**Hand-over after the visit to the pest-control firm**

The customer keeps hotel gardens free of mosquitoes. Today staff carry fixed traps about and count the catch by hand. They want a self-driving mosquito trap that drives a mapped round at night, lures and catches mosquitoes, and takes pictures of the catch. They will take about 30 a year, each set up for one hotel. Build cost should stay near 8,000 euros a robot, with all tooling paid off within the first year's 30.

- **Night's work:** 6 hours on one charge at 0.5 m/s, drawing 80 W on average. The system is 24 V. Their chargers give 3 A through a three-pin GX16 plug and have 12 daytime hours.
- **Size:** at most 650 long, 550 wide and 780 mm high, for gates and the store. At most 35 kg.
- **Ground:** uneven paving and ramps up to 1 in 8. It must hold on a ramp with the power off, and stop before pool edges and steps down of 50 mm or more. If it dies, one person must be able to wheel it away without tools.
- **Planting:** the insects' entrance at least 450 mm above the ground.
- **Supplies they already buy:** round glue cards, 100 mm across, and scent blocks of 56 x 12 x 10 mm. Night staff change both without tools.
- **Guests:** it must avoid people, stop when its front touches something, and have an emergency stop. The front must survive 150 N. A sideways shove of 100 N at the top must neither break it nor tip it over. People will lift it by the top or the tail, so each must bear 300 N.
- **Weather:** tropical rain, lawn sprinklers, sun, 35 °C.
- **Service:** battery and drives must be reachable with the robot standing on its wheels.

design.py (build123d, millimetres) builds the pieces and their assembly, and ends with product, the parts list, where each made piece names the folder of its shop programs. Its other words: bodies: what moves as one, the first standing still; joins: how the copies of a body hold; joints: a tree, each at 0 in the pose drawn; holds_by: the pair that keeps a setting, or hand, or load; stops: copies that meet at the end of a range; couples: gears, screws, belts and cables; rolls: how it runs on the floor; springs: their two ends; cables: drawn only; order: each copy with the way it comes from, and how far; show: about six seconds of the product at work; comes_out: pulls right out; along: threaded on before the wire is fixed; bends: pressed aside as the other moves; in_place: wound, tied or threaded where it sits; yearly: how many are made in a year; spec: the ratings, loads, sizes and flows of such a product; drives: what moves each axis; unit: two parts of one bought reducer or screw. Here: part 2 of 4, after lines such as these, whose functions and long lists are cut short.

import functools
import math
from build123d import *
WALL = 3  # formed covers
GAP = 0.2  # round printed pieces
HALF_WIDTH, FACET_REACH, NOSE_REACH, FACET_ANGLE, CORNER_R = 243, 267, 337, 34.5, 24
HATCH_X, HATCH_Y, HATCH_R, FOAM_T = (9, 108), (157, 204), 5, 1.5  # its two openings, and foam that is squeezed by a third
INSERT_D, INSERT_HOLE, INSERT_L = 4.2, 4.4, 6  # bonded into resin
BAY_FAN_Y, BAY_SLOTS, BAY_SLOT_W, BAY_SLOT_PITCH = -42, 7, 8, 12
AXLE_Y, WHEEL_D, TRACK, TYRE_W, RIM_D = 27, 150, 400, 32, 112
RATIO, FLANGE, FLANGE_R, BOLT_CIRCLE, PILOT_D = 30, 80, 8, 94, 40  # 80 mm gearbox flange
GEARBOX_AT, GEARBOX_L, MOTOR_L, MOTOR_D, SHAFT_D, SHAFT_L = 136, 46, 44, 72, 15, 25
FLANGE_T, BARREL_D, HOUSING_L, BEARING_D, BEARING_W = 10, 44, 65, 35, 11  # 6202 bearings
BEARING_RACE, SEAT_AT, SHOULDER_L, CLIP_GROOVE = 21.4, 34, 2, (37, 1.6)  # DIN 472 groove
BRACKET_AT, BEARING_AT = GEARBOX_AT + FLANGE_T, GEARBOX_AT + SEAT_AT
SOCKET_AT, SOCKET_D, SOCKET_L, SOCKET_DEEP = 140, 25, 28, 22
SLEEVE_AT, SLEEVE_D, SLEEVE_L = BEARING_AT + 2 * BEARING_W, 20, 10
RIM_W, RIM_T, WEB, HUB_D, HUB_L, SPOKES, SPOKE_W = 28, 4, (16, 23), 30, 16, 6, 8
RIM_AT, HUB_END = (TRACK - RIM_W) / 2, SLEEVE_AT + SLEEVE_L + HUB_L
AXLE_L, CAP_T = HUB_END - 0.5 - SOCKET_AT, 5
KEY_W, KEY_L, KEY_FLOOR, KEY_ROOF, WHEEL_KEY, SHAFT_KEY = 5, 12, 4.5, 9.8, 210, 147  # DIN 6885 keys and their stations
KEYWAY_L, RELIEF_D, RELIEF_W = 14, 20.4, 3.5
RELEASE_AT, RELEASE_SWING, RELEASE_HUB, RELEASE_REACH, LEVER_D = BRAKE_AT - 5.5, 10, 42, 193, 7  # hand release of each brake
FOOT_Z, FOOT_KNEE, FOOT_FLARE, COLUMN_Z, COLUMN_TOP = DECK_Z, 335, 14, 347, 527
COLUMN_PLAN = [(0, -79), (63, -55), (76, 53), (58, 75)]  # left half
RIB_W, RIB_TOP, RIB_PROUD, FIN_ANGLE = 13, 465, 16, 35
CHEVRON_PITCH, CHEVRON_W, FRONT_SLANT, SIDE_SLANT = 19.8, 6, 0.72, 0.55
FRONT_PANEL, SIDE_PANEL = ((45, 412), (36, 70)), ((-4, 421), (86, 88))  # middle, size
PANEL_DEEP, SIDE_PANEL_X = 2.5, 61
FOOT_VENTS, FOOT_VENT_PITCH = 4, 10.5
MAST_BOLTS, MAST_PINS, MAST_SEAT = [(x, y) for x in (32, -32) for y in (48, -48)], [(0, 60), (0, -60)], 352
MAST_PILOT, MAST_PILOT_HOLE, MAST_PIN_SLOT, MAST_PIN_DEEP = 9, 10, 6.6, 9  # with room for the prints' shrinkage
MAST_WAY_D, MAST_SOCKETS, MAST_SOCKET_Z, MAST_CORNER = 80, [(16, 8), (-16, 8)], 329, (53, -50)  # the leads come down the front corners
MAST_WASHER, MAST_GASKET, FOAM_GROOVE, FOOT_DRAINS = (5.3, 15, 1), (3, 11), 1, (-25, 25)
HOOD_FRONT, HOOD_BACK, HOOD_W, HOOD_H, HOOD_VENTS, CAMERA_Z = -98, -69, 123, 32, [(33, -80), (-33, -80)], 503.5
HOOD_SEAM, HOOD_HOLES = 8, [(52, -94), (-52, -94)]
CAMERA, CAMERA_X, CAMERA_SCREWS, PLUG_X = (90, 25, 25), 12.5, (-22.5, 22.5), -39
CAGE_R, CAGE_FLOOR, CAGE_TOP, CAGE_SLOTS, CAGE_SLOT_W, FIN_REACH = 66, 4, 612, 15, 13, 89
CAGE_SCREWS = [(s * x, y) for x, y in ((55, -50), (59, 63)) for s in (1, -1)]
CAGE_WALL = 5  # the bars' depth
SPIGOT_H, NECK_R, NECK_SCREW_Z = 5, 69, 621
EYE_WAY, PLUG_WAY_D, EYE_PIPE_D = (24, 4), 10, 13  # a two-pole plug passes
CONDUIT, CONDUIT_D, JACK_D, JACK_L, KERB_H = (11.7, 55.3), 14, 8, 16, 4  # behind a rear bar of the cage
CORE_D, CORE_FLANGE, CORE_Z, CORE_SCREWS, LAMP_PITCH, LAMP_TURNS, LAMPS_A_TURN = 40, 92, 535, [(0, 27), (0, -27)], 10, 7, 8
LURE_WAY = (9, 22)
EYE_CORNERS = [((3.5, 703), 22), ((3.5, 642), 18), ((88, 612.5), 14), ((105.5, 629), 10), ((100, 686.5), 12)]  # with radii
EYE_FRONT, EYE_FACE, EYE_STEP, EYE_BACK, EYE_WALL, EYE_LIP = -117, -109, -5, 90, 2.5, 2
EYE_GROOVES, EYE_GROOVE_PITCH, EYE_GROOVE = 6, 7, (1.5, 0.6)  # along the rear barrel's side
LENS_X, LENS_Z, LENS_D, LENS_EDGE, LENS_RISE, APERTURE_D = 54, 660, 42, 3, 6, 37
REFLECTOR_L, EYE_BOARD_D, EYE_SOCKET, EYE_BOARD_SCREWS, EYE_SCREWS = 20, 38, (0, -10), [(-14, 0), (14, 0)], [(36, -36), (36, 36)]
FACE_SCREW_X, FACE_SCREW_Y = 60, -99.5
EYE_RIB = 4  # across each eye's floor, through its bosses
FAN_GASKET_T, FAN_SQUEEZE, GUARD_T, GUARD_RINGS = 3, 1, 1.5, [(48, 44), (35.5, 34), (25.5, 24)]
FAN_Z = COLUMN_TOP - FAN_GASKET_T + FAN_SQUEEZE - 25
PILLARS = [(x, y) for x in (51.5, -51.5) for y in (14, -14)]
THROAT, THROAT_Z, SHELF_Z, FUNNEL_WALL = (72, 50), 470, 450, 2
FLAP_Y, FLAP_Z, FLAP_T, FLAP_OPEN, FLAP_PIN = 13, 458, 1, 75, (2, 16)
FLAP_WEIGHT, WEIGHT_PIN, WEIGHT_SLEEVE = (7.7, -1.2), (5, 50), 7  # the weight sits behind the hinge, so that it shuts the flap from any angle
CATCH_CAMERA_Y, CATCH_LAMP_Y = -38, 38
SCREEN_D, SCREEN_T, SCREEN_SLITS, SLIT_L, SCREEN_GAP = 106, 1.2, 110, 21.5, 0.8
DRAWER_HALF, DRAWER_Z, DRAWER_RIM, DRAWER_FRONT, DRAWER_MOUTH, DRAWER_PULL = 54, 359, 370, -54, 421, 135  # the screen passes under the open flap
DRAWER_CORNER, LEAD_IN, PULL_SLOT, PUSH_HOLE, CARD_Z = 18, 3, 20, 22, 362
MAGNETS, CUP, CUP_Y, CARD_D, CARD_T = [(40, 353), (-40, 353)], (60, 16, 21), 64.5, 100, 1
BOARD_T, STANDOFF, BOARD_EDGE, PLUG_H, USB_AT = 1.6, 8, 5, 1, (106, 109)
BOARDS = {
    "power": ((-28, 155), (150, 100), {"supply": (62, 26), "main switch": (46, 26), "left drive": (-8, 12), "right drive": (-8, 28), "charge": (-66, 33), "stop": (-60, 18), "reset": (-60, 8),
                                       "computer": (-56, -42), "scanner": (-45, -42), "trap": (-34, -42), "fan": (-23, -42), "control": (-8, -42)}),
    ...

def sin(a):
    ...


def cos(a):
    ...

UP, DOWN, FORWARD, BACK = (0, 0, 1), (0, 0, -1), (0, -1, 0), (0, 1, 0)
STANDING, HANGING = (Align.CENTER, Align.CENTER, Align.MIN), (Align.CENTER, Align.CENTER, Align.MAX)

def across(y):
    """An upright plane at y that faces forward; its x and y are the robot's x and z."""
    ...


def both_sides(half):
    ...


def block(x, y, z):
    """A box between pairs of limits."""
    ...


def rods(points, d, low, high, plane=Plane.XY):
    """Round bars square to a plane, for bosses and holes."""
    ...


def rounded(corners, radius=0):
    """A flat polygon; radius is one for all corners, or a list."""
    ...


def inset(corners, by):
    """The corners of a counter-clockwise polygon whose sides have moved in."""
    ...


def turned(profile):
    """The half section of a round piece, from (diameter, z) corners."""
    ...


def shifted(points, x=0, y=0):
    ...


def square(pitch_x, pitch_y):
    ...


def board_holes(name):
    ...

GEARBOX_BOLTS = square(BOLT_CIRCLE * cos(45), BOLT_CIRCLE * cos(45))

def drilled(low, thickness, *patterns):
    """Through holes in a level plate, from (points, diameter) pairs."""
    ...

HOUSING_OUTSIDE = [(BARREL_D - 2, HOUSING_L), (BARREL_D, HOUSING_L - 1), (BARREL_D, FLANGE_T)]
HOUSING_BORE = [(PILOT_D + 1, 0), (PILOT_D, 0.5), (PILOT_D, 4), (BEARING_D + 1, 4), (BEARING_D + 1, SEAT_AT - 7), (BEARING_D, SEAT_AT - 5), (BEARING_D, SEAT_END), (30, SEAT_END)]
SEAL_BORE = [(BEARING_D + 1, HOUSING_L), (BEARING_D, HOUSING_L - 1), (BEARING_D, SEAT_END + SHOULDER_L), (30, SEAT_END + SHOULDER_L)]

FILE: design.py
def make_bearing_housing():
    """Piloted on the gearbox; two bearings lie in an H7 bore between its shoulder and a circlip, the lip seal outside them"""
    with BuildPart() as housing:
        with BuildSketch():
            RectangleRounded(FLANGE, FLANGE, FLANGE_R)
        extrude(amount=FLANGE_T)
        revolve(turned([(0, HOUSING_L), *HOUSING_OUTSIDE, (0, FLANGE_T)]))
        revolve(turned([(0, 0), *HOUSING_BORE, *SEAL_BORE[::-1], (0, HOUSING_L)]), mode=Mode.SUBTRACT)
        add(rods([(0, 0)], CLIP_GROOVE[0], SEAT_AT - CLIP_GROOVE[1], SEAT_AT) + rods(GEARBOX_BOLTS, 5.5, 0, FLANGE_T), mode=Mode.SUBTRACT)
    return housing.part


AXLE_SHOULDER, AXLE_THREAD = BEARING_AT - SOCKET_AT, 16
BEARING_SEAT, HUB_SEAT, AXLE_STEP = SHAFT_D + 0.01, SHAFT_D - 0.03, SLEEVE_AT - SOCKET_AT  # m5 in the bearings, a slip fit in sleeve and hub
AXLE_PROFILE = [(SHAFT_D - 1, AXLE_L), (HUB_SEAT, AXLE_L - 1), (HUB_SEAT, AXLE_STEP), (BEARING_SEAT, AXLE_STEP - 1), (BEARING_SEAT, AXLE_SHOULDER),
                (SLEEVE_D, AXLE_SHOULDER), (SLEEVE_D, SOCKET_L), (SOCKET_D, SOCKET_L), (SOCKET_D, 0.5), (SOCKET_D - 1, 0)]
SOCKET_BORE = [(SHAFT_D + 1, 0), (SHAFT_D + 0.1, 0.5), (SHAFT_D + 0.1, SOCKET_DEEP)]  # more play than run-out, so that only the key loads the gearbox's shaft


def make_axle():
    """Its keyed socket takes the gearbox's shaft"""
    with BuildPart() as axle:
        revolve(turned([(0, AXLE_L), *AXLE_PROFILE, *SOCKET_BORE, (0, SOCKET_DEEP)]))
        add(rods([(0, 0)], RELIEF_D, KEYWAY_L, KEYWAY_L + RELIEF_W), mode=Mode.SUBTRACT)  # room for the broach's chips
        add(block((-KEY_W / 2, KEY_W / 2), (0, KEY_ROOF), (0, KEYWAY_L + 0.5)), mode=Mode.SUBTRACT)
        with BuildSketch(Plane((0, KEY_FLOOR, WHEEL_KEY - SOCKET_AT), UP, BACK)):
            SlotOverall(KEY_L, KEY_W)
        extrude(amount=KEY_W, mode=Mode.SUBTRACT)
        add(rods([(0, 0)], 6, AXLE_L - AXLE_THREAD, AXLE_L) + rods([(0, 0)], 5, AXLE_L - AXLE_THREAD - 4, AXLE_L), mode=Mode.SUBTRACT)
    return axle.part


SLEEVE_BORE = SHAFT_D
SLEEVE_PROFILE = [(SLEEVE_D - 1, SLEEVE_L), (SLEEVE_D, SLEEVE_L - 1), (SLEEVE_D, 1), (SLEEVE_D - 1, 0)]
CAP_PROFILE, CAP_HOLE, CAP_SINK = [(HUB_D - 10, CAP_T), (HUB_D, CAP_T - 2), (HUB_D, 0)], 6.6, 13.44  # ISO 10642 head


def make_seal_sleeve():
    """Between the bearings and the hub; the seal's lip runs on it"""
    with BuildPart() as sleeve:
        revolve(turned([(SLEEVE_BORE, SLEEVE_L), *SLEEVE_PROFILE, (SLEEVE_BORE, 0)]))
    return sleeve.part


RIM_HUB_END = HUB_END - RIM_AT
RIM_OUTSIDE = [(RIM_D - 2, 0), (RIM_D, 1), (RIM_D, RIM_W - 1), (RIM_D - 2, RIM_W), (HUB_D, RIM_W), (HUB_D, RIM_HUB_END)]
RIM_BORE = [(RIM_D - 2 * RIM_T, 0), (RIM_D - 2 * RIM_T, WEB[0]), (SHAFT_D + 1, WEB[0]), (SLEEVE_BORE, WEB[0] + 0.5), (SLEEVE_BORE, RIM_HUB_END)]


def spoke_window():
    """The opening between two spokes, about +x."""
    with BuildSketch() as opening:
        add(rounded([(SPOKE_W / 2 / sin(180 / SPOKES), 0), *((SPOKE_W / 2 / sin(180 / SPOKES) + RIM_D * cos(180 / SPOKES), s * RIM_D * sin(180 / SPOKES)) for s in (-1, 1))]))
        Circle(RIM_D / 2 - RIM_T - 3, mode=Mode.INTERSECT)
        Circle(HUB_D / 2 + 4, mode=Mode.SUBTRACT)
        fillet(opening.vertices(), 4.5)
    return opening.face()


def make_rim():
    with BuildPart() as rim:
        revolve(turned(RIM_OUTSIDE + RIM_BORE[::-1]))
        revolve(turned([(HUB_D, WEB[1]), (RIM_D - 2 * RIM_T, WEB[1]), (RIM_D - 2 * RIM_T, RIM_W), (HUB_D, RIM_W)]), mode=Mode.SUBTRACT)
        with BuildSketch():
            with PolarLocations(0, SPOKES):
                add(spoke_window())
            Rectangle(KEY_W, KEY_ROOF, align=(Align.CENTER, Align.MIN))
        extrude(amount=RIM_HUB_END, mode=Mode.SUBTRACT)
    return rim.part


def make_hub_cap():
    with BuildPart() as cap:
        revolve(turned([(0, CAP_T), *CAP_PROFILE, (0, 0)]))
        with Locations((0, 0, CAP_T)):
            CounterSinkHole(CAP_HOLE / 2, CAP_SINK / 2, counter_sink_angle=90)
    return cap.part


# ================================================================ mast
def column_outline(depth=0, z=0):
    return rounded(inset(both_sides(COLUMN_PLAN), depth)).moved(Pos(0, 0, z))


def column_face(k):
    """The left half's front (0) or side (1) face; x runs back along it, y is the height."""
    a, b = Vector(COLUMN_PLAN[k]), Vector(COLUMN_PLAN[k + 1])
    return Plane(a, b - a, (b - a).cross(Vector(UP)))


def mast_ribs():
    """Three buttresses that flare from the column's corners down to the rim of the foot."""
    ribs = []
    for heading, corner in ((-90, COLUMN_PLAN[0]), (FIN_ANGLE, COLUMN_PLAN[2]), (180 - FIN_ANGLE, COLUMN_PLAN[2])):
        reach = math.hypot(*corner)
        root = reach - (WALL if heading < 0 else 2 * WALL)
        with BuildPart() as rib:
            with BuildSketch(Plane.XZ):
                with BuildLine():
                    Polyline((root, RIB_TOP), (root, FOOT_KNEE - 1), (reach + RIB_PROUD - 1, FOOT_KNEE - 1))
                    ThreePointArc((reach + RIB_PROUD - 1, FOOT_KNEE - 1), (reach + 3, (FOOT_KNEE + RIB_TOP) / 2), (root, RIB_TOP))
                make_face()
            extrude(amount=RIB_W / 2, both=True)
        ribs.append(rib.part.rotate(Axis.Z, heading))
    return ribs


def chevrons(first, slant, width=CHEVRON_W):
    """Slanting stripes over a whole face; one crosses the level of the ribs' tops at first."""
    return [rounded([(first + k * CHEVRON_PITCH + s * width / 2 + (z - RIB_TOP) * slant, z) for s, z in ((-1, COLUMN_Z), (1, COLUMN_Z), (1, COLUMN_TOP), (-1, COLUMN_TOP))]) for k in range(-3, 10)]


def foot_frame(gap=0):
    """The gasket's outline, under the rim of the foot."""
    outer, inner = [rounded(inset(both_sides(COLUMN_PLAN), depth - FOOT_FLARE), 4) for depth in (MAST_GASKET[0] - gap, MAST_GASKET[1] + gap)]
    return Face(outer.outer_wire(), [inner.outer_wire()])


def make_mast_gasket():
    """Stuck in the foot's groove, outside all holes in the deck"""
    with BuildPart() as gasket:
        extrude(foot_frame(), amount=FOAM_T)
    return gasket.part


def make_mast_foot():
    with BuildPart() as foot:
        loft([column_outline(-FOOT_FLARE, FOOT_Z), column_outline(-FOOT_FLARE, FOOT_KNEE), column_outline(0, COLUMN_Z)], ruled=True)
        add([rib & block((-150, 150), (-150, 150), (FOOT_Z, COLUMN_Z)) for rib in mast_ribs()])
        extrude(column_outline(-FOOT_FLARE, FOOT_Z), amount=COLUMN_Z - FOOT_Z, mode=Mode.INTERSECT)
        loft([column_outline(WALL - FOOT_FLARE, FOOT_Z + WALL), column_outline(WALL - FOOT_FLARE, FOOT_KNEE - 1), column_outline(-6, FOOT_KNEE + 3)], ruled=True, mode=Mode.SUBTRACT)
        extrude(column_outline(WALL + 2, FOOT_KNEE), amount=COLUMN_Z - FOOT_KNEE, mode=Mode.SUBTRACT)
        add(rods(MAST_BOLTS, 16, FOOT_Z, COLUMN_Z) + rods(MAST_PINS, 12, FOOT_Z, FOOT_Z + 12) + rods(MAST_SOCKETS, 24, FOOT_Z, MAST_SOCKET_Z))  # the floor is shut: rain runs past these
        back = COLUMN_PLAN[-1][1] + FOOT_FLARE
        add([block((x - 4, x + 4), (back - WALL - 1, back), (FOOT_Z + WALL, FOOT_Z + 2 * WALL)) for x in FOOT_DRAINS], mode=Mode.SUBTRACT)  # and out at the back
        add(rods(MAST_BOLTS, MAST_PILOT, COLUMN_Z, COLUMN_Z + 2))  # pilots for the column
        add(drilled(FOOT_Z, COLUMN_Z + 2 - FOOT_Z, (MAST_BOLTS, 5.5), (MAST_SOCKETS, 16.4)) + rods(MAST_PINS[:1], 5 + GAP, FOOT_Z, FOOT_Z + MAST_PIN_DEEP), mode=Mode.SUBTRACT)
        with BuildSketch(Plane((*MAST_PINS[1], FOOT_Z))):  # the front dowel only sets the heading
            SlotOverall(MAST_PIN_SLOT, 5 + GAP, rotation=90)
        extrude(amount=MAST_PIN_DEEP, mode=Mode.SUBTRACT)
        extrude(foot_frame(0.3).moved(Pos(0, 0, FOOT_Z)), amount=FOAM_GROOVE, mode=Mode.SUBTRACT)
        add(block((-3, 3), (back - MAST_GASKET[0], back), (FOOT_Z, FOOT_Z + FOAM_GROOVE)), mode=Mode.SUBTRACT)  # the groove weeps here, outside the gasket
        for face, middle, pitch in ((column_face(0), 38, FOOT_VENT_PITCH), (column_face(1), 54, FOOT_VENT_PITCH + 1)):
            for k in range(FOOT_VENTS):
                u = middle + (k - (FOOT_VENTS - 1) / 2) * pitch
                for low, out in ((FOOT_KNEE - 1, 10), (FOOT_KNEE + 2.4, FOOT_FLARE)):  # the vent and its sill
                    vent = block((u - 4.2, u + 4.2), (low, COLUMN_Z), (4, out)).moved(Location(face))
                    add([vent, vent.mirror(Plane.YZ)], mode=Mode.SUBTRACT)
    return foot.part


def column_cuts():
    """Exhaust slots, panels and grooves of the left half."""
    front, side = column_face(0), column_face(1)
    (panel_u, panel_z), (panel_w, panel_h) = FRONT_PANEL
    (recess_y, recess_z), (recess_w, recess_h) = SIDE_PANEL
    with BuildSketch(front) as front_slots:
        add(chevrons(5.3, FRONT_SLANT))
        add(rounded(shifted(both_sides([(27, COLUMN_Z + 5), (27, 483)]), 36.5)), mode=Mode.INTERSECT)
        with Locations((panel_u, panel_z)):
            Rectangle(panel_w + 5, panel_h + 6, mode=Mode.SUBTRACT)
    with BuildSketch(side) as side_slots:
        add(chevrons(15, SIDE_SLANT, CHEVRON_W - 1))
        add(rounded(shifted(both_sides([(45, COLUMN_Z + 5), (45, COLUMN_TOP - 6)]), 53)), mode=Mode.INTERSECT)
        with Locations((53, recess_z)):
            Rectangle(100, recess_h + 8, mode=Mode.SUBTRACT)
    with BuildSketch(front.offset(-PANEL_DEEP)) as panel_lines:
        add(chevrons(5.3, FRONT_SLANT, 1.2))
        with Locations((panel_u, panel_z)):
            RectangleRounded(panel_w - 8, panel_h - 8, 3, mode=Mode.INTERSECT)
    with BuildSketch(Plane.YZ.offset(SIDE_PANEL_X)) as recess_lines:
        add(chevrons(-35, SIDE_SLANT, 3))
        with Locations((recess_y, recess_z)):
            Rectangle(130, 3, rotation=-45)
            RectangleRounded(recess_w - 8, recess_h - 8, 4, mode=Mode.INTERSECT)
    with BuildPart() as panels:
        for depth, less in ((0, 0), (PANEL_DEEP, 3)):
            with BuildSketch(front.offset(-depth)):
                with Locations((panel_u, panel_z)):
                    RectangleRounded(panel_w - less, panel_h - less, 6 - less / 2)
        loft()
        with BuildSketch(Plane.YZ.offset(SIDE_PANEL_X)):
            with Locations((recess_y, recess_z)):
                RectangleRounded(recess_w, recess_h, 7)
        extrude(amount=16)
    with BuildPart() as slots:
        for sketch, deep in ((front_slots, WALL + 0.5), (side_slots, WALL + 0.5), (panel_lines, 1), (recess_lines, 1)):
            extrude(sketch.sketch, amount=-deep)
    return [panels.part, slots.part]


def usb_way():
    """The lead's angled USB-C plug passes here through column and hood"""
    return block((PLUG_X - 9, PLUG_X + 9), (HOOD_BACK - 4, HOOD_BACK + 12), (CAMERA_Z - 8, CAMERA_Z + 8))


def make_column():
    (panel_u, panel_z), (panel_w, panel_h) = FRONT_PANEL
    (recess_y, recess_z), (recess_w, recess_h) = SIDE_PANEL
    floor, back, guide = COLUMN_Z + 4, COLUMN_PLAN[-1][1], DRAWER_HALF + 2 * GAP
    rails = (DRAWER_FRONT + DRAWER_CORNER, back)
    with BuildPart() as room:
        extrude(column_outline(WALL, floor), amount=COLUMN_TOP - floor)
        for s in (1, -1):
            add(block((s * (SIDE_PANEL_X - WALL), s * 80), (recess_y - recess_w / 2 - WALL, recess_y + recess_w / 2 + WALL), (recess_z - recess_h / 2 - WALL, recess_z + recess_h / 2 + WALL)), mode=Mode.SUBTRACT)
            add([block((s * 50, s * guide), rails, (floor, DRAWER_Z)), block((s * guide, s * (guide + 2.5)), rails, (floor, DRAWER_RIM))], mode=Mode.SUBTRACT)
        backing = Solid.extrude(column_face(0) * rounded(shifted(both_sides([(panel_w / 2 + 1, -panel_h / 2 - 2), (panel_w / 2 + 1, panel_h / 2 + 2)]), panel_u, panel_z)), column_face(0).z_dir * -(PANEL_DEEP + WALL))
        add([backing, backing.mirror(Plane.YZ)], mode=Mode.SUBTRACT)
        add(rods(CAGE_SCREWS, 13, COLUMN_TOP - 12, COLUMN_TOP) + rods(MAST_BOLTS, 16, floor, MAST_SEAT), mode=Mode.SUBTRACT)
        add(block((-50, 50), (-80, HOOD_BACK + 6), (CAMERA_Z - HOOD_H / 2 - WALL, COLUMN_TOP)), mode=Mode.SUBTRACT)
        add(rods(MAGNETS, 10, 0, 2 * WALL, across(back)), mode=Mode.SUBTRACT)
    with BuildPart() as column:
        extrude(column_outline(0, COLUMN_Z), amount=COLUMN_TOP - COLUMN_Z)
        add([rib & block((-150, 150), (-150, 150), (COLUMN_Z, COLUMN_TOP)) for rib in mast_ribs()])
        add(room.part, mode=Mode.SUBTRACT)
        for cut in column_cuts():
            add([cut, cut.mirror(Plane.YZ)], mode=Mode.SUBTRACT)
        add(block((-50, 50), (-90, HOOD_BACK), (CAMERA_Z - HOOD_H / 2 - GAP, COLUMN_TOP)), mode=Mode.SUBTRACT)  # seat of the hood
        add(rods([(CAMERA_X + x, CAMERA_Z) for x in CAMERA_SCREWS], 3.4, -7, 1, across(HOOD_BACK)) + [usb_way()], mode=Mode.SUBTRACT)
        add(rods([(CAMERA_X + x, CAMERA_Z) for x in CAMERA_SCREWS], 8, 0, back - HOOD_BACK - 6, across(back)), mode=Mode.SUBTRACT)  # for the driver
        mouth = [(back - WALL - 1, DRAWER_Z), (back, DRAWER_Z), (back, DRAWER_MOUTH + 2), (back - 2, DRAWER_MOUTH), (back - WALL - 1, DRAWER_MOUTH)]
        extrude(Plane.YZ * rounded(mouth), amount=guide, both=True, mode=Mode.SUBTRACT)  # for the drawer, and for a hand to the mast's plugs
        add(rods(MAGNETS, 6.2, 0, 3, across(back)), mode=Mode.SUBTRACT)
        add(drilled(COLUMN_Z, MAST_SEAT - COLUMN_Z, (MAST_BOLTS, 5.5), ([(0, 0)], MAST_WAY_D)) + rods(CAGE_SCREWS, 4, COLUMN_TOP - 8, COLUMN_TOP), mode=Mode.SUBTRACT)
        add(rods(MAST_BOLTS, MAST_PILOT_HOLE, COLUMN_Z, COLUMN_Z + 2 + GAP), mode=Mode.SUBTRACT)
    return column.part


def make_camera_hood():
    low, nose = CAMERA_Z - HOOD_H / 2, COLUMN_PLAN[1][1] - 2
    with BuildPart() as hood:
        for y, rise in ((HOOD_FRONT, 0), (nose, 6)):
            with BuildSketch(across(y)):
                with Locations((0, CAMERA_Z + rise / 2)):
                    RectangleRounded(HOOD_W, HOOD_H + rise, 7)
        loft()
        chamfer(hood.faces().sort_by(Axis.Y)[0].edges(), 1)
        add(Solid.extrude(column_outline(-GAP, low - 1), (0, 0, 50)) - block((-50, 50), (-90, HOOD_BACK), (low - 2, 600)), mode=Mode.SUBTRACT)
        with BuildSketch(across(HOOD_FRONT)):
            with Locations((0, CAMERA_Z)):
                SlotOverall(HOOD_W - 7, CAMERA[1] + 0.6)
        extrude(amount=HOOD_FRONT - HOOD_BACK + WALL, mode=Mode.SUBTRACT)
        add(rods([(CAMERA_X + x, CAMERA_Z) for x in CAMERA_SCREWS], 3.4, -6, 4, across(HOOD_BACK)) + [usb_way()], mode=Mode.SUBTRACT)
        add(rods(HOOD_VENTS, 4, CAMERA_Z, COLUMN_TOP), mode=Mode.SUBTRACT)
        add(rods(HOOD_HOLES, 3, low - 1, COLUMN_TOP), mode=Mode.SUBTRACT)
        rise = 6 * HOOD_SEAM / (nose - HOOD_FRONT)
        with BuildSketch(across(HOOD_FRONT + HOOD_SEAM)):  # the seam behind the bezel
            with Locations((0, CAMERA_Z + rise / 2)):
                Rectangle(HOOD_W + 10, HOOD_H + 10)
                RectangleRounded(HOOD_W - 1.2, HOOD_H + rise - 1.2, 6.4, mode=Mode.SUBTRACT)
        extrude(amount=0.8, mode=Mode.SUBTRACT)
    return hood.part


def fins(width, reach, low, high):
    """The two plates that run from the cage to the column's rear corners."""
    return [block((CAGE_R - 1, reach), (-width / 2, width / 2), (low, high)).rotate(Axis.Z, a) for a in (FIN_ANGLE, 180 - FIN_ANGLE)]


def neck_lugs(gap=0):
    return [block((-6 - gap, 6 + gap), (s * (CAGE_R - 12 - gap), s * (CAGE_R - 2 + gap)), (CAGE_TOP - 2, NECK_SCREW_Z + 5 + gap)) for s in (1, -1)]


def make_cage():
    floor = COLUMN_TOP + CAGE_FLOOR
    with BuildPart() as cage:
        extrude(rounded(inset(both_sides(COLUMN_PLAN), -0.5), 2).moved(Pos(0, 0, COLUMN_TOP)), amount=CAGE_FLOOR)
        inner, spigot = 2 * (CAGE_R - CAGE_WALL), 2 * CAGE_R - 3
        revolve(turned([(inner, floor), (2 * CAGE_R, floor), (2 * CAGE_R, CAGE_TOP), (spigot, CAGE_TOP), (spigot, CAGE_TOP + SPIGOT_H), (inner, CAGE_TOP + SPIGOT_H)]))
        with BuildSketch(Plane.XY.offset(floor)):  # down to the floor, so that rain runs out
            with PolarLocations(CAGE_R - 2, CAGE_SLOTS, start_angle=180 / CAGE_SLOTS - 90):
                Rectangle(2 * CAGE_WALL, CAGE_SLOT_W)
        extrude(amount=CAGE_TOP - floor - 3, mode=Mode.SUBTRACT)
        add(fins(WALL, FIN_REACH, floor, CAGE_TOP) + neck_lugs())
        add(block((-3.5, 3.5), (1 - CAGE_R, COLUMN_PLAN[0][1] + 3), (floor, CAGE_TOP)))
        add(rods([(0, 0)], 2 * GUARD_RINGS[0][0], floor, floor + KERB_H))  # keeps it out of the fan
        add(rods(PILLARS, 9, floor, floor + KERB_H) + rods([CONDUIT], CONDUIT_D, floor, CAGE_TOP + SPIGOT_H))  # the head's lead runs down the conduit
        add(drilled(COLUMN_TOP, CAGE_FLOOR + KERB_H, ([(0, 0)], FAN_BORE), (CAGE_SCREWS + PILLARS, 3.4)) + rods([CONDUIT], JACK_D + GAP, COLUMN_TOP, CAGE_TOP + SPIGOT_H), mode=Mode.SUBTRACT)
        add(rods([(0, NECK_SCREW_Z)], 2.3, -CAGE_R, CAGE_R, Plane.XZ), mode=Mode.SUBTRACT)
    return cage.part


# ================================================================ trap
def make_fan_guard():
    with BuildPart() as guard:
        with BuildSketch():
            for outer, inner in GUARD_RINGS:  # the lamp's core stands over the middle
                Circle(outer)
                Circle(inner, mode=Mode.SUBTRACT)
            with PolarLocations(35, 6, start_angle=30):
                Rectangle(21, 3)
            with GridLocations(100, 0, 2, 1):
                RectangleRounded(12, 38, 4)
        extrude(amount=GUARD_T)
        add(drilled(0, GUARD_T, (PILLARS, 3.4)), mode=Mode.SUBTRACT)
    return guard.part


def make_fan_gasket():
    with BuildPart() as gasket:
        with BuildSketch():
            RectangleRounded(FAN_S + 1, FAN_S + 6, 4)
            Circle(FAN_BORE / 2, mode=Mode.SUBTRACT)
        extrude(amount=FAN_GASKET_T)
    return gasket.part


def make_funnel():
    """Carries the fan on four pegs, narrows to the flap's throat, and roofs the catch room; the screen slides in under its collar."""
    shelf, top, low = SHELF_Z + WALL, FAN_Z - WALL, DRAWER_MOUTH
    collar = [(SCREEN_D, low + 6), (SCREEN_D + 2 * LEAD_IN, low + LEAD_IN + 1), (SCREEN_D + 2 * LEAD_IN, low + LEAD_IN), (SCREEN_D, low), (SCREEN_D - 3, low), (SCREEN_D - 5, low + 1)]
    with BuildPart() as funnel:
        with BuildSketch(Plane.XY.offset(top)):
            RectangleRounded(FAN_S, FAN_S, 4)
            RectangleRounded(112, 38, 4)
        extrude(amount=WALL)
        add(rods(PILLARS, 9, FAN_Z, COLUMN_TOP) + rods(square(FAN_P, FAN_P), FAN_HOLE - 2 * GAP, FAN_Z, FAN_Z + 3.5))
        revolve(turned([(0, shelf), (SCREEN_D, shelf), *collar, (SCREEN_D - 5, SHELF_Z), (0, SHELF_Z)]))
        add(rods([(0, FLAP_Z)], 9, -THROAT[0] / 2 - 9, THROAT[0] / 2 + 9, Plane.YZ.shift_origin((0, FLAP_Y, 0))))
        add(rods([(0, CATCH_CAMERA_Y)], 19, shelf, shelf + 10))
        for skin, mode in ((FUNNEL_WALL, Mode.ADD), (0, Mode.SUBTRACT)):
            throat = (THROAT[0] + 2 * skin, THROAT[1] + 2 * skin, 1 + skin)
            mouth = FAN_BORE - 1 + 2 * skin
            for z, size in ((SHELF_Z, throat), (THROAT_Z, throat), (top, (mouth, mouth, mouth / 2 - 2)), (FAN_Z, (mouth, mouth, mouth / 2 - 2))):
                with BuildSketch(Plane.XY.offset(z)):
                    RectangleRounded(*size)
            loft(ruled=True, mode=mode)
        add(block((-8, 8), (FLAP_Y + FLAP_WEIGHT[0] - 1.5, THROAT[1] / 2 + 1), (SHELF_Z, FLAP_Z + FLAP_WEIGHT[1] - WEIGHT_SLEEVE / 2)))  # the flap shuts on this
        stop = block((-THROAT[0] / 2 - 1, 2.5 - THROAT[0] / 2), (-9, -4), (-3.5, -FLAP_T / 2)).moved(Location((0, FLAP_Y, FLAP_Z), (FLAP_OPEN, 0, 0)))
        add([stop, stop.mirror(Plane.YZ)])  # and opens against these
        add(rods([(FLAP_Y, FLAP_Z)], FLAP_PIN[0] + 0.1, -50, 50, Plane.YZ), mode=Mode.SUBTRACT)
        add(drilled(SHELF_Z, 14, ([(0, CATCH_CAMERA_Y)], 14.2), ([(0, CATCH_LAMP_Y)], 5.1)) + rods(PILLARS, 4, COLUMN_TOP - 8, COLUMN_TOP), mode=Mode.SUBTRACT)
    return funnel.part


def make_flap():
    """Hinged off centre: the air opens its long side, the weight in its short side shuts it."""
    half = THROAT[0] / 2 - 0.5
    with BuildPart() as flap:
        with BuildSketch(Plane((0, -FLAP_Y, -FLAP_T / 2))):
            RectangleRounded(2 * half, THROAT[1] - 1.4, 1)
        extrude(amount=FLAP_T)
        add(block((-half, half), (FLAP_WEIGHT[0], THROAT[1]), (-FLAP_T, FLAP_T)), mode=Mode.SUBTRACT)
        add(rods([(0, 0)], 5, -half, half, Plane.YZ) + rods([FLAP_WEIGHT], WEIGHT_SLEEVE, -half, half, Plane.YZ))
        add(rods([FLAP_WEIGHT], WEIGHT_PIN[0] + 0.1, -half, half, Plane.YZ), mode=Mode.SUBTRACT)
        for ends in ((-half, 9 - half), (half - 9, half)):
            add(rods([(0, 0)], FLAP_PIN[0] + 0.5, *ends, Plane.YZ), mode=Mode.SUBTRACT)
    return flap.part


def make_screen():
    """Lets the air out through 1 mm slits and keeps the insects over the card; it comes out on the drawer, and lifts off to be washed."""
    high, inner, spigot = DRAWER_MOUTH - SCREEN_GAP - DRAWER_RIM, SCREEN_D - 2 * SCREEN_T, CARD_D + 2 - 2 * GAP
    with BuildPart() as screen:
        revolve(turned([(spigot - 3, -4), (spigot - 1, -4), (spigot, -3), (spigot, 0), (SCREEN_D, 0), (SCREEN_D, high), (inner, high), (inner, 2), (spigot - 3, 1)]))
        for low in (2.5, SLIT_L + 4.5):
            with BuildSketch(Plane.XY.offset(low)):
                with PolarLocations(SCREEN_D / 2, SCREEN_SLITS):
                    Rectangle(6, 1)
            extrude(amount=SLIT_L, mode=Mode.SUBTRACT)
    return screen.part


def make_drawer():
    back, floor, lip = COLUMN_PLAN[-1][1], DRAWER_Z + 2, COLUMN_PLAN[-1][1] + 5 + PULL_SLOT
    outline = both_sides([(DRAWER_HALF - DRAWER_CORNER, DRAWER_FRONT), (DRAWER_HALF, DRAWER_FRONT + DRAWER_CORNER), (DRAWER_HALF, back)])
    with BuildPart() as drawer:
        extrude(rounded(outline).moved(Pos(0, 0, DRAWER_Z)), amount=DRAWER_RIM - DRAWER_Z)
        chamfer([edge for edge in drawer.edges().group_by(Axis.Z)[0] if edge.center().Y < DRAWER_FRONT + DRAWER_CORNER], LEAD_IN)
        extrude(across(back) * rounded(both_sides([(DRAWER_HALF + 4, COLUMN_Z + 1), (DRAWER_HALF + 4, DRAWER_MOUTH + 6)]), 4), amount=-5)
        extrude(rounded(both_sides([(24, back + 4), (20, lip + 4)]), [0, 4, 4, 0]).moved(Pos(0, 0, COLUMN_Z + 1)), amount=5)  # pull
        add(block((-16, 16), (lip, lip + 4), (COLUMN_Z + 1, DRAWER_RIM)))
        with BuildSketch(Plane.XY.offset(floor)):
            Circle(CARD_D / 2 + 1)  # inside the screen all round
            with Locations((0, CUP_Y)):
                RectangleRounded(CUP[0] + 2 * GAP, CUP[1] + 2 * GAP, 4)
        extrude(amount=DRAWER_RIM - floor, mode=Mode.SUBTRACT)
        with BuildSketch(Plane.XY.offset(floor)):  # water runs under the card, between these ribs
            with PolarLocations(31, 6):
                Rectangle(32, 2)
        extrude(amount=CARD_Z - floor)
        add(rods([(0, 0)], PUSH_HOLE, DRAWER_Z, floor), mode=Mode.SUBTRACT)  # and out here, where a finger pushes the card up
        add(rods(MAGNETS, 6.2, -3, 0, across(back)), mode=Mode.SUBTRACT)
    return drawer.part


def make_scent_cup():
    with BuildPart() as cup:
        with BuildSketch():
            RectangleRounded(CUP[0], CUP[1], 4)
        extrude(amount=CUP[2])
        with BuildSketch(Plane.XY.offset(1.5)):
            RectangleRounded(CUP[0] - 3, CUP[1] - 3, 2.5)
        extrude(amount=CUP[2], mode=Mode.SUBTRACT)
        add(rods([(x, CUP[2] - 6) for x in range(-20, 21, 8)], 4, -CUP[1], CUP[1], Plane.XZ), mode=Mode.SUBTRACT)
    return cup.part


# ================================================================ head
def eye_outline(depth, y):
    corners, radii = zip(*EYE_CORNERS)
    return across(y) * rounded(inset(list(corners), depth), [r - depth for r in radii])


def eye_body(depth=0):
    """The left eye's two barrels, or what lies a depth under their skin."""
    front = Solid.extrude(eye_outline(depth, EYE_FRONT + EYE_LIP), (0, EYE_STEP - depth - EYE_FRONT - EYE_LIP, 0))
    return front + Solid.extrude(eye_outline(depth + EYE_WALL, EYE_STEP - 5), (0, EYE_BACK - depth - EYE_STEP + 5, 0))


EYE_SCREW_SEAT, EYE_BOSS_TOP, NECK_ROOM = CAGE_TOP + 11, 646, 629


def face_screw(side=1):
    """On the sloping underside of the left (1) or right (-1) eye, where a sunk screw holds its face"""
    inner, outer = [Vector(side * x, FACE_SCREW_Y, z) for (x, z), _ in EYE_CORNERS[1:3]]
    along = outer - inner
    return Plane(inner + along * ((side * FACE_SCREW_X - inner.X) / along.X), BACK, Vector(BACK).cross(along) * side)

@functools.cache
def make_eye_housing(left=True):
    ribs = [block((0, HALF_WIDTH), (y - EYE_RIB / 2, y + EYE_RIB / 2), (CAGE_TOP, EYE_BOSS_TOP)) for _, y in EYE_SCREWS]
    with BuildPart() as housing:
        add(eye_body())
        fillet(housing.faces().sort_by(Axis.Y)[-1].edges(), 2)
        add(eye_body(EYE_WALL).cut(*rods(EYE_SCREWS, 9, CAGE_TOP, EYE_BOSS_TOP), *ribs), mode=Mode.SUBTRACT)
        add(rods(EYE_SCREWS, 2.3, CAGE_TOP, EYE_BOSS_TOP) + rods([EYE_WAY], EYE_PIPE_D + 2 * GAP, CAGE_TOP, EYE_BOSS_TOP + 2), mode=Mode.SUBTRACT)
        low, high = [Vector(x, 0, z) for (x, z), _ in EYE_CORNERS[3:]]
        with BuildSketch(Plane((low + high) / 2, BACK, Vector(BACK).cross(high - low)).offset(-EYE_WALL)):
            with Locations(((EYE_STEP + EYE_BACK) / 2, 0)):
                with GridLocations(0, EYE_GROOVE_PITCH, 1, EYE_GROOVES):
                    Rectangle(EYE_BACK - EYE_STEP - 12, EYE_GROOVE[0])
        extrude(amount=EYE_GROOVE[1], both=True, mode=Mode.SUBTRACT)
        with Locations(face_screw()):
            CounterSinkHole(1.7, 3.4, EYE_WALL + 1, 90)
        if not left:
            mirror(about=Plane.YZ, mode=Mode.REPLACE)
    return housing.part


@functools.cache
def make_eye_face(left=True):
    """A pale face, sunk inside a lip that covers the housing's edge."""
    sleeve, middle = EYE_WALL + 0.3, [(LENS_X, LENS_Z)]
    with BuildPart() as face:
        extrude(eye_outline(0, EYE_FRONT), amount=-EYE_LIP)
        chamfer(face.faces().sort_by(Axis.Y)[0].edges(), 0.8)
        extrude(eye_outline(sleeve, EYE_FRONT), amount=EYE_FRONT - EYE_FACE - EYE_WALL)
        extrude(eye_outline(sleeve + 1.2, EYE_FRONT), amount=EYE_FRONT - EYE_FACE, mode=Mode.SUBTRACT)
        add(rods(middle, LENS_D + 6, 0, LENS_EDGE, across(EYE_FACE)))
        add(rods(middle, LENS_D + GAP, 0, LENS_EDGE, across(EYE_FACE)) + rods(middle, APERTURE_D, -EYE_WALL, 0, across(EYE_FACE)), mode=Mode.SUBTRACT)
        add(block((EYE_FACE + 1 - FACE_SCREW_Y, 5), (-5, 5), (-EYE_WALL - 8, -EYE_WALL)).moved(Location(face_screw())))  # lug for a bonded insert
        add(rods([(0, 0)], INSERT_HOLE, -EYE_WALL - INSERT_L - 0.5, -EYE_WALL, face_screw()), mode=Mode.SUBTRACT)
        if not left:
            mirror(about=Plane.YZ, mode=Mode.REPLACE)
    return face.part


def make_lens():
    """A dome with a ring in its middle."""
    top, ring = LENS_EDGE + LENS_RISE, 6
    ball = ((LENS_D / 2) ** 2 + LENS_RISE ** 2) / (2 * LENS_RISE)
    with BuildPart() as lens:
        with BuildSketch(Plane.XZ):
            with BuildLine():
                Polyline((0, top), (0, 0), (LENS_D / 2, 0), (LENS_D / 2, LENS_EDGE))
                RadiusArc((LENS_D / 2, LENS_EDGE), (0, top), -ball)
            make_face()
            with Locations((ring, top - ring ** 2 / (2 * ball))):
                Circle(0.7, mode=Mode.SUBTRACT)
        revolve()
    return lens.part


def make_reflector():
    """Spigoted into the back of the face; carries the lamp's board"""
    with BuildPart() as cone:
        revolve(turned([(APERTURE_D - 3, 2), (APERTURE_D - GAP, 2), (APERTURE_D - GAP, 0), (APERTURE_D + 7, 0), (APERTURE_D + 7, -2), (APERTURE_D, -2), (12, 4 - REFLECTOR_L), (8, 4 - REFLECTOR_L), (APERTURE_D - 3, 0)]))
        add(rods(EYE_BOARD_SCREWS, 6, -REFLECTOR_L, -2))
        revolve(turned([(0, 0), (APERTURE_D - 3, 0), (8, 4 - REFLECTOR_L), (0, 4 - REFLECTOR_L)]), mode=Mode.SUBTRACT)
        add(rods(EYE_BOARD_SCREWS, 1.7, -REFLECTOR_L, 9 - REFLECTOR_L), mode=Mode.SUBTRACT)
    return cone.part


def make_neck():
    """Caps the cage; its gabled top is shut against the rain, and carries the two eyes."""
    ceiling, top = CAGE_TOP + SPIGOT_H + GAP, 640
    screws = both_sides(EYE_SCREWS)
    with BuildPart() as neck:
        add(rods([(0, 0)], 2 * NECK_R, CAGE_TOP, top) + fins(8, FIN_REACH + 2, CAGE_TOP, CAGE_TOP + 4))
        for x in (7, -12):
            extrude(Plane.YZ.offset(x) * rounded([(4 - NECK_R, CAGE_TOP), (-8 - NECK_R, CAGE_TOP), (-NECK_R, top - 2), (4 - NECK_R, top - 2)]), amount=5)
        add([eye_body(), eye_body().mirror(Plane.YZ)], mode=Mode.SUBTRACT)
        add(rods(both_sides([EYE_WAY]), EYE_PIPE_D, ceiling, top + 2))  # a pipe stands up into each eye
        with BuildSketch(Plane((0, EYE_WAY[1], ceiling))):  # the head's leads are joined in here
            RectangleRounded(2 * EYE_WAY[0] + 14, 34, 6)
        extrude(amount=NECK_ROOM - ceiling, mode=Mode.SUBTRACT)
        way = (CONDUIT[0] - 5, CONDUIT[0] + 5)
        add(block(way, (EYE_WAY[1], CORE_FLANGE / 2 - 2), (ceiling, NECK_ROOM)), mode=Mode.SUBTRACT)
        add(block(way, (EYE_WAY[1], CONDUIT[1] + 5), (ceiling + JACK_L / 2, NECK_ROOM + 5)), mode=Mode.SUBTRACT)
        add(rods([CONDUIT], JACK_D + GAP, ceiling, NECK_ROOM), mode=Mode.SUBTRACT)
        add(rods([(0, 0)], 2 * (CAGE_R - 1.5 + GAP), CAGE_TOP, ceiling) + neck_lugs(GAP), mode=Mode.SUBTRACT)
        add(rods([(0, NECK_SCREW_Z)], 3.3, -80, 80, Plane.XZ), mode=Mode.SUBTRACT)
        for s in (1, -1):
            add(rods([(0, NECK_SCREW_Z)], 6.5, 0, 10, Plane((0, s * (NECK_R - 1), 0), (-s, 0, 0), (0, s, 0))), mode=Mode.SUBTRACT)
        add(drilled(CAGE_TOP, 40, (screws, 3.3), (both_sides([EYE_WAY]), PLUG_WAY_D)) + rods(screws, 6.5, CAGE_TOP, EYE_SCREW_SEAT) + rods(CORE_SCREWS, 2.3, ceiling, ceiling + 12), mode=Mode.SUBTRACT)
    return neck.part


CORE_TOP = CAGE_TOP + SPIGOT_H + GAP


def make_lamp_core():
    """Carries the lure strip; its flange shuts the head's leads into the neck."""
    with BuildPart() as core:
        revolve(turned([(CORE_D - 12, CORE_Z), (CORE_D, CORE_Z), (CORE_D, CORE_TOP - WALL), (CORE_FLANGE, CORE_TOP - WALL), (CORE_FLANGE, CORE_TOP), (0, CORE_TOP), (0, CORE_TOP - WALL),
                        (CORE_D - 5, CORE_TOP - WALL), (CORE_D - 5, CORE_Z + 6)]))
        add(drilled(CORE_TOP - WALL, WALL, (CORE_SCREWS, 3.3), ([LURE_WAY], 4)), mode=Mode.SUBTRACT)
    return core.part


# ================================================================ boards
def make_board(name):
    with BuildPart() as board:
        with BuildSketch():
            RectangleRounded(*BOARDS[name][1], 3)
        extrude(amount=BOARD_T)
        add(drilled(0, BOARD_T, (board_holes(name), 3.2)), mode=Mode.SUBTRACT)
    return board.part


def make_eye_board():
    with BuildPart() as board:
        Cylinder(EYE_BOARD_D / 2, BOARD_T, align=STANDING)
        add(drilled(0, BOARD_T, (EYE_BOARD_SCREWS, 2.7)), mode=Mode.SUBTRACT)
    return board.part


# ================================================================ bought units from the catalogue
CASTOR_D = 75  # wheel diameter
CASTOR_W = 25  # tread width
CASTOR_H = 100  # total height, floor to plate top
CASTOR_PL = 77  # plate length
CASTOR_PW = 67  # plate width
CASTOR_PT = 2.5  # plate thickness
CASTOR_HX = 61.5  # bolt holes apart, along the plate's length
CASTOR_HY = 51.5  # bolt holes apart, along its width
CASTOR_HOLE = 8.2  # bolt hole
CASTOR_OFF = 30  # axle behind the swivel axis
CASTOR_HUB = 32  # hub length, between the fork's legs
CASTOR_AXLE = 8  # axle bolt
CASTOR_T = 2.5  # fork sheet thickness
CASTOR_RACE = 50  # diameter of the swivel bearing
CASTOR_RH = 9  # height of the swivel bearing


def make_castor_plate():
    with BuildPart() as plate:
        with Locations((0, 0, -CASTOR_PT / 2)):
            Box(CASTOR_PL, CASTOR_PW, CASTOR_PT)
        fillet(plate.edges().filter_by(Axis.Z), 2.5 * CASTOR_PT)
        with GridLocations(CASTOR_HX, CASTOR_HY, 2, 2):
            Hole(CASTOR_HOLE / 2)
        with Locations((0, 0, -CASTOR_PT)):  # upper ball race
            Cone(0.36 * CASTOR_RACE, 0.46 * CASTOR_RACE, 0.45 * CASTOR_RH, rotation=(180, 0, 0), align=(Align.CENTER, Align.CENTER, Align.MIN))
        floor = CASTOR_PT + CASTOR_RH + CASTOR_T
        with Locations((0, 0, -floor / 2 - 0.2)):  # king pin, riveted under the fork
            Cylinder(CASTOR_AXLE / 2 + 1, floor + 0.4 - CASTOR_PT)
        with Locations((0, 0, -floor - 0.2)):
            Cone(0.8 * CASTOR_AXLE + 1, 0.6 * CASTOR_AXLE, 0.3 * CASTOR_AXLE, rotation=(180, 0, 0), align=(Align.CENTER, Align.CENTER, Align.MIN))
        Cylinder(0.8 * CASTOR_AXLE, CASTOR_PT, mode=Mode.SUBTRACT)  # the pin's head lies sunk in the plate
    return plate.part


def make_castor_fork():
    top, axle = -CASTOR_PT - CASTOR_RH, CASTOR_D / 2 - CASTOR_H
    with BuildPart() as fork:
        with BuildSketch(Plane.YZ):  # bent sheet: a crown and two legs
            with Locations((0, top - CASTOR_H)):
                RectangleRounded(CASTOR_HUB + 2 * CASTOR_T, 2 * CASTOR_H, 2.5 * CASTOR_T)
                RectangleRounded(CASTOR_HUB, 2 * CASTOR_H - 2 * CASTOR_T, 1.5 * CASTOR_T, mode=Mode.SUBTRACT)
        extrude(amount=2 * CASTOR_D, both=True)
        with BuildSketch(Plane.XZ):  # outline from the side
            with Locations((-CASTOR_OFF, axle)):
                Circle(1.3 * CASTOR_AXLE)
            with Locations((0, top - CASTOR_RH / 2)):
                Rectangle(CASTOR_RACE, CASTOR_RH)
            make_hull()
        extrude(amount=CASTOR_D, both=True, mode=Mode.INTERSECT)
        with Locations((0, 0, top)):  # lower ball race
            Cone(CASTOR_RACE / 2, 0.46 * CASTOR_RACE, 0.5 * CASTOR_RH, align=(Align.CENTER, Align.CENTER, Align.MIN))
        with Locations((0, 0, top)):
            Cylinder(CASTOR_AXLE / 2 + 1.1, 3 * CASTOR_RH, mode=Mode.SUBTRACT)
        with Locations(Location((-CASTOR_OFF, 0, axle), (90, 0, 0))):
            Cylinder(CASTOR_AXLE / 2, CASTOR_HUB + 2 * CASTOR_T + 1.6 * CASTOR_AXLE)
        for side in (-1, 1):  # bolt head and nut
            with BuildSketch(Plane((-CASTOR_OFF, side * (CASTOR_HUB / 2 + CASTOR_T), axle), (1, 0, 0), (0, side, 0))):
                RegularPolygon(0.8 * CASTOR_AXLE, 6, major_radius=False)
            extrude(amount=0.65 * CASTOR_AXLE)
    return fork.part


def make_castor_wheel():
    with BuildPart() as wheel:
        with Locations(Location((-CASTOR_OFF, 0, CASTOR_D / 2 - CASTOR_H), (90, 0, 0))):
            Cylinder(CASTOR_D / 2, CASTOR_W)
        fillet(wheel.edges().filter_by(GeomType.CIRCLE), 0.16 * CASTOR_W)
        for side in (-1, 1):
            with Locations(Location((-CASTOR_OFF, side * CASTOR_W / 2, CASTOR_D / 2 - CASTOR_H), (90, 0, 0))):
                Cylinder(0.38 * CASTOR_D, 0.06 * CASTOR_W, mode=Mode.SUBTRACT)  # the rim lies in from the tread
                Cylinder(0.33 * CASTOR_D, 0.6 * CASTOR_W, mode=Mode.SUBTRACT)
        with Locations(Location((-CASTOR_OFF, 0, CASTOR_D / 2 - CASTOR_H), (90, 0, 0))):
            Cylinder(0.9 * CASTOR_AXLE + 2, CASTOR_HUB - 0.4)
            Cylinder(CASTOR_AXLE / 2 + 0.1, 2 * CASTOR_HUB, mode=Mode.SUBTRACT)
    return wheel.part


CASTOR_HOLES = (CASTOR_HX, CASTOR_HY)

BRAKE_OD = 46  # coil body's diameter
BRAKE_L = 25  # length from the mounting face
BRAKE_PCD = 40  # circle of the three mounting screws
BRAKE_HOLE = 3.2  # hole for a mounting screw
BRAKE_SLEEVE = 5  # diameter of the spacer sleeves round the screws
BRAKE_DISC = 4  # friction disc's thickness
BRAKE_PLATE = 2.5  # armature plate's thickness
BRAKE_GAP = 0.1  # air gap when braked
BRAKE_BORE = 6  # hub's bore, H7
BRAKE_KEY = 2  # keyway's width
BRAKE_KH = 1  # keyway's depth in the hub
BRAKE_HUB = 10.5  # hub's outer diameter
BRAKE_HL = 8  # hub's length
BRAKE_WIRE = 1.3  # lead's outer diameter


def brake_helper(d, low, high):
    """Upright round bars where the three screws pass."""
    with BuildPart() as bars:
        with Locations(*[(BRAKE_PCD / 2 * math.cos(math.radians(a)), BRAKE_PCD / 2 * math.sin(math.radians(a)), (low + high) / 2) for a in (90, 210, 330)]):
            Cylinder(d / 2, high - low)
    return bars.part


def make_brake_body():
    low = BRAKE_DISC + BRAKE_PLATE + BRAKE_GAP
    with BuildPart() as body:
        with Locations((0, 0, (low + BRAKE_L) / 2)):
            Cylinder(BRAKE_OD / 2, BRAKE_L - low)
        chamfer(body.edges().group_by(Axis.Z)[-1], 0.01 * BRAKE_OD)
        with Locations((0, 0, BRAKE_L)):
            Cylinder(BRAKE_PCD * 0.36, 1.6, mode=Mode.SUBTRACT)  # shallow recess on the back
        add(brake_helper(BRAKE_SLEEVE, 0, low + 1))
        with Locations((0, 0, BRAKE_L / 2)):
            Cylinder(BRAKE_HUB / 2 + 0.5, BRAKE_L, mode=Mode.SUBTRACT)
        add(brake_helper(BRAKE_HOLE, 0, BRAKE_L), mode=Mode.SUBTRACT)
        with Locations((0, -BRAKE_OD / 2, low + 0.3 * (BRAKE_L - low))):
            Box(2 * BRAKE_WIRE + 1, 6, BRAKE_WIRE + 1, mode=Mode.SUBTRACT)  # where the leads come out
    return body.part


def make_brake_plate():
    low = BRAKE_DISC
    with BuildPart() as plate:
        with Locations((0, 0, low + BRAKE_PLATE / 2)):
            Cylinder(BRAKE_OD / 2 - 0.5, BRAKE_PLATE)
            Cylinder(BRAKE_HUB / 2 + 0.5, BRAKE_PLATE, mode=Mode.SUBTRACT)
        add(brake_helper(BRAKE_SLEEVE + 0.4, low, low + BRAKE_PLATE), mode=Mode.SUBTRACT)  # it slides on the sleeves
    return plate.part


def make_brake_rotor():
    with BuildPart() as rotor:
        with Locations((0, 0, BRAKE_DISC / 2)):
            Cylinder((BRAKE_PCD - BRAKE_SLEEVE) / 2 - 1, BRAKE_DISC)
        with Locations((0, 0, BRAKE_HL / 2)):
            Cylinder(BRAKE_HUB / 2, BRAKE_HL)
            Cylinder(BRAKE_BORE / 2, BRAKE_HL, mode=Mode.SUBTRACT)
            Box(BRAKE_KEY, BRAKE_BORE / 2 + BRAKE_KH, BRAKE_HL, align=(Align.CENTER, Align.MIN, Align.CENTER), mode=Mode.SUBTRACT)
    return rotor.part


def make_brake_cam():
    """Turned about x by its lever, it lifts the armature and stays there in a notch; the lever screws into its hub along z."""
    with BuildPart() as cam:
        add(rods([(0, 0)], BRAKE_OD + 8, -3.5, 3.5, Plane.YZ))
        add(rods([(0, 0)], 10, 0, RELEASE_HUB))
        add(rods([(0, 0)], BRAKE_OD + 0.2, -5, 5, Plane.YZ) + rods([(0, 0)], 6, RELEASE_HUB - 12, RELEASE_HUB), mode=Mode.SUBTRACT)
    return cam.part


def make_brake_lever():
    hub, tip = RELEASE_HUB, RELEASE_REACH
    with BuildPart() as lever:
        revolve(turned([(0, hub - 9), (4.8, hub - 9), (6, hub - 8.4), (6, hub), (LEVER_D, hub), (LEVER_D, tip - 9), (11, tip - 7), (11, tip - 2), (7, tip), (0, tip)]))
    return lever.part


def make_brake_leads():
    low = BRAKE_DISC + BRAKE_PLATE + BRAKE_GAP
    with BuildPart() as leads:  # the first 15 mm of about 300
        with Locations(*[Location((x, -BRAKE_OD / 2 - 6, low + 0.3 * (BRAKE_L - low)), (90, 0, 0)) for x in (-0.55 * BRAKE_WIRE, 0.55 * BRAKE_WIRE)]):
            Cylinder(BRAKE_WIRE / 2, 17.5)
    return leads.part


FAN_S = 92  # side of the square frame
FAN_T = 25  # depth of the frame
FAN_P = 82.5  # pitch of the four screw holes
FAN_HOLE = 4.3  # screw hole
FAN_FL = 4  # thickness of each of the two flanges
FAN_BORE = 88.2  # air duct's inner diameter
FAN_HUB = 37  # rotor hub's diameter
FAN_BLADES = 7  # blades
FAN_ARMS = 4  # struts that hold the motor
FAN_ARM = 3  # depth of the struts
FAN_WIRE = 1.4  # lead's outer diameter


def make_fan_frame():
    with BuildPart() as frame:
        with BuildSketch(Plane.XY, Plane.XY.offset(FAN_T - FAN_FL)):
            RectangleRounded(FAN_S, FAN_S, (FAN_S - FAN_P) * 0.42)
        extrude(amount=FAN_FL)
        with Locations((0, 0, FAN_T / 2)):
            Cylinder(FAN_S / 2 - 0.2, FAN_T)
            Cylinder(FAN_BORE / 2, FAN_T, mode=Mode.SUBTRACT)
        with Locations((0, 0, FAN_ARM / 2)):
            Cylinder(FAN_HUB / 2, FAN_ARM)  # motor's base, with the circuit board inside
        reach = (FAN_BORE + 1 - FAN_HUB) / 2 + 1
        for k in range(FAN_ARMS):
            with Locations(Location((0, 0, 0), (0, 0, 360 / FAN_ARMS * k - 90)) * Location((FAN_HUB / 2 - 1 + reach / 2, 0, FAN_ARM / 2))):
                Box(reach, 2 * FAN_WIRE + 1.4, FAN_ARM)
        with Locations(*[(x, y, FAN_T / 2) for x in (-FAN_P / 2, FAN_P / 2) for y in (-FAN_P / 2, FAN_P / 2)]):
            Cylinder(FAN_HOLE / 2, FAN_T, mode=Mode.SUBTRACT)
        with Locations((0, -FAN_HUB / 2 + 1 - FAN_S / 2, FAN_WIRE / 2)):
            Box(2 * FAN_WIRE + 0.1, FAN_S, FAN_WIRE + 0.1, mode=Mode.SUBTRACT)  # the leads' channel, out through the flange
    return frame.part


def make_fan_rotor():
    low, high = FAN_ARM + 0.4, FAN_T - 0.5
    tall, tip = high - low - 0.8, FAN_BORE / 2 - 0.012 * FAN_S - 0.1
    with BuildPart() as blade:
        for r, lean in ((FAN_HUB / 2 - 0.6, 48), (tip + 2, 28)):
            c, s = math.cos(math.radians(lean)), math.sin(math.radians(lean))
            half = tall / s / 2 * 0.94
            with BuildSketch(Plane((r, 0, (low + high) / 2), (0, c, s), (1, 0, 0))):
                with BuildLine():
                    ThreePointArc((-half, 0), (0, half * 0.14 + 0.5 + FAN_S / 150), (half, 0))
                    ThreePointArc((half, 0), (0, half * 0.14), (-half, 0))
                make_face()
        loft()
        with Locations((0, 0, (low + high) / 2)):
            Cylinder(tip, high - low, mode=Mode.INTERSECT)
    with BuildPart() as rotor:
        with Locations((0, 0, (low + high) / 2)):
            Cylinder(FAN_HUB / 2, high - low)
        fillet(rotor.edges().group_by(Axis.Z)[-1], FAN_HUB * 0.04)
        for k in range(FAN_BLADES):
            add(blade.part.rotate(Axis.Z, 360 / FAN_BLADES * k))
    return rotor.part


def make_fan_leads():
    start, end = -FAN_HUB / 2 + 0.9, -FAN_S / 2 - 12  # the first 12 mm of about 300
    with BuildPart() as leads:
        with Locations(*[Location((x, (start + end) / 2, FAN_WIRE / 2), (90, 0, 0)) for x in (-FAN_WIRE / 2, FAN_WIRE / 2)]):
            Cylinder(FAN_WIRE / 2 - 0.02, start - end)
    return leads.part


BAY_FAN_SCREWS = shifted(square(FAN_P, FAN_P), y=BAY_FAN_Y)

STOP_D = 22  # threaded body in the hole
STOP_COLLAR = 29.5  # collar diameter
STOP_COLLAR_H = 11  # collar height
STOP_HEAD = 30  # mushroom head diameter
STOP_HEAD_H = 19  # head height
STOP_RISE = 39  # head's top above the panel
STOP_TRAVEL = 5  # travel to the latch
STOP_PANEL = 2  # panel thickness that it is drawn for
STOP_MAX_PANEL = 5  # thickest panel
STOP_NUT = 29  # fixing ring diameter
STOP_NUT_H = 6  # fixing ring height
STOP_DEEP = 47  # depth behind the panel's front
STOP_BLOCK_W = 10  # width of one contact block
STOP_BLOCK_L = 38  # length of the contact blocks
STOP_BLOCKS = 2  # contact blocks side by side
STOP_SCREW = 5.5  # head of a terminal screw, turned from behind


def make_emergency_stop_body():
    with BuildPart() as body:
        Cylinder(STOP_COLLAR / 2, STOP_COLLAR_H, align=(Align.CENTER, Align.CENTER, Align.MIN))
        fillet(body.edges().group_by(Axis.Z)[-1], 1.2)
        Cylinder(STOP_D / 2, STOP_MAX_PANEL + STOP_NUT_H + 2, rotation=(180, 0, 0), align=(Align.CENTER, Align.CENTER, Align.MIN))
        with Locations((0, 0, STOP_COLLAR_H)):
            Cylinder(0.41 * STOP_D + 0.15, 2 * STOP_TRAVEL + 2, mode=Mode.SUBTRACT)  # the head's stem slides here
    return body.part


def make_emergency_stop_head():
    with BuildPart() as head:
        with Locations((0, 0, STOP_RISE - STOP_HEAD_H / 2)):
            Cylinder(STOP_HEAD / 2, STOP_HEAD_H)
        fillet(head.edges().group_by(Axis.Z)[-1], 0.5 * STOP_HEAD_H)
        fillet(head.edges().group_by(Axis.Z)[0], 1.5)
        with Locations((0, 0, STOP_COLLAR_H - 0.8)):
            Cylinder(0.41 * STOP_D, STOP_RISE - STOP_COLLAR_H - 2, align=(Align.CENTER, Align.CENTER, Align.MIN))
        with BuildSketch(Plane.XY.offset(STOP_RISE)):  # arrows that show the way to turn
            for a in (0, 120, 240):
                SlotArc(CenterArc((0, 0), 0.19 * STOP_HEAD, a, 60), 0.035 * STOP_HEAD)
                with Locations(Location((0.19 * STOP_HEAD * math.cos(math.radians(a)), 0.19 * STOP_HEAD * math.sin(math.radians(a)), 0), (0, 0, a + 30))):
                    RegularPolygon(0.07 * STOP_HEAD, 3)
        extrude(amount=-0.7, mode=Mode.SUBTRACT)
    return head.part


def make_emergency_stop_nut():
    with BuildPart() as nut:
        with Locations((0, 0, -STOP_PANEL - STOP_NUT_H / 2)):
            Cylinder(STOP_NUT / 2, STOP_NUT_H)
            with PolarLocations(STOP_NUT / 2, 12):
                Cylinder(0.05 * STOP_NUT, STOP_NUT_H, mode=Mode.SUBTRACT)
            Cylinder(STOP_D / 2, STOP_NUT_H, mode=Mode.SUBTRACT)
    return nut.part


def make_emergency_stop_contacts():
    top = -STOP_MAX_PANEL - STOP_NUT_H - 2
    with BuildPart() as contacts:
        with Locations((0, 0, top - 3)):
            Box(STOP_COLLAR, STOP_COLLAR, 6)  # coupling on the body's end
        fillet(contacts.edges().filter_by(Axis.Z), 2)
        with Locations((0, 0, (top - 6 - STOP_DEEP) / 2)):
            with GridLocations(STOP_BLOCK_W, 0, STOP_BLOCKS, 1):
                Box(STOP_BLOCK_W - 0.3, STOP_BLOCK_L, STOP_DEEP + top - 6)
        with GridLocations(STOP_BLOCK_W, STOP_BLOCK_L, STOP_BLOCKS, 2):
            with Locations((0, 0, 8 - STOP_DEEP)):
                Box(4.5, 12, 4.5, mode=Mode.SUBTRACT)  # the wire goes in at the block's end
        with GridLocations(STOP_BLOCK_W, STOP_BLOCK_L - 10, STOP_BLOCKS, 2):
            with Locations((0, 0, -STOP_DEEP)):
                Cylinder(STOP_SCREW / 2 + 0.5, 6, mode=Mode.SUBTRACT)
            with Locations((0, 0, 2.2 - STOP_DEEP)):
                Cylinder(STOP_SCREW / 2, 2.4)  # terminal screw, sunk
            with Locations((0, 0, 1 - STOP_DEEP)):
                Box(STOP_SCREW, 1, 1.6, mode=Mode.SUBTRACT)
    return contacts.part


CIRCLIP_T = 1.5  # ring thickness
CIRCLIP_LUG = 5.4  # height of the lugs, across the ring
CIRCLIP_B = 3.4  # ring's width opposite the gap
CIRCLIP_HOLE = 2.5  # plier holes
CIRCLIP_GROOVE = 37  # groove diameter
CIRCLIP_GAP = 6.8  # gap between the lugs, fitted


def make_circlip():
    outer = CIRCLIP_GROOVE / 2  # it presses on the groove's floor
    reach, aside = outer - CIRCLIP_LUG + CIRCLIP_HOLE, CIRCLIP_GAP / 2 + CIRCLIP_HOLE  # a plier hole from the middle of the ring, and of the gap
    turn = math.asin(aside / reach)
    with BuildPart() as ring:
        with BuildSketch() as flat:
            Circle(outer + CIRCLIP_B)
            with Locations((0, -0.2 * CIRCLIP_B)):
                Circle(outer - 0.8 * CIRCLIP_B, mode=Mode.SUBTRACT)  # off centre: the ring thins towards its lugs
            with Locations(Location((0, 0, 0), (0, 0, math.degrees(turn)))):
                with Locations((-CIRCLIP_GAP / 4, -outer)):
                    Rectangle(2 * CIRCLIP_HOLE + CIRCLIP_GAP / 2, 2 * CIRCLIP_LUG)
            mirror(about=Plane.YZ)
            Circle(outer, mode=Mode.INTERSECT)
            Rectangle(CIRCLIP_GAP, 2 * outer, align=(Align.CENTER, Align.MAX), mode=Mode.SUBTRACT)
            fillet(flat.vertices(), 0.2 * CIRCLIP_B)
            with Locations(*[(side * aside, -reach * math.cos(turn)) for side in (-1, 1)]):
                Circle(CIRCLIP_HOLE / 2, mode=Mode.SUBTRACT)  # for the pliers
        extrude(amount=CIRCLIP_T)
    return ring.part


RIVET_NUT_HOLE = 6  # hole in the sheet
RIVET_NUT_HEAD = 9  # head diameter
RIVET_NUT_L = 8.7  # depth behind the sheet's face, once set
RIVET_NUT_TL = 4.5  # threaded length, at the far end
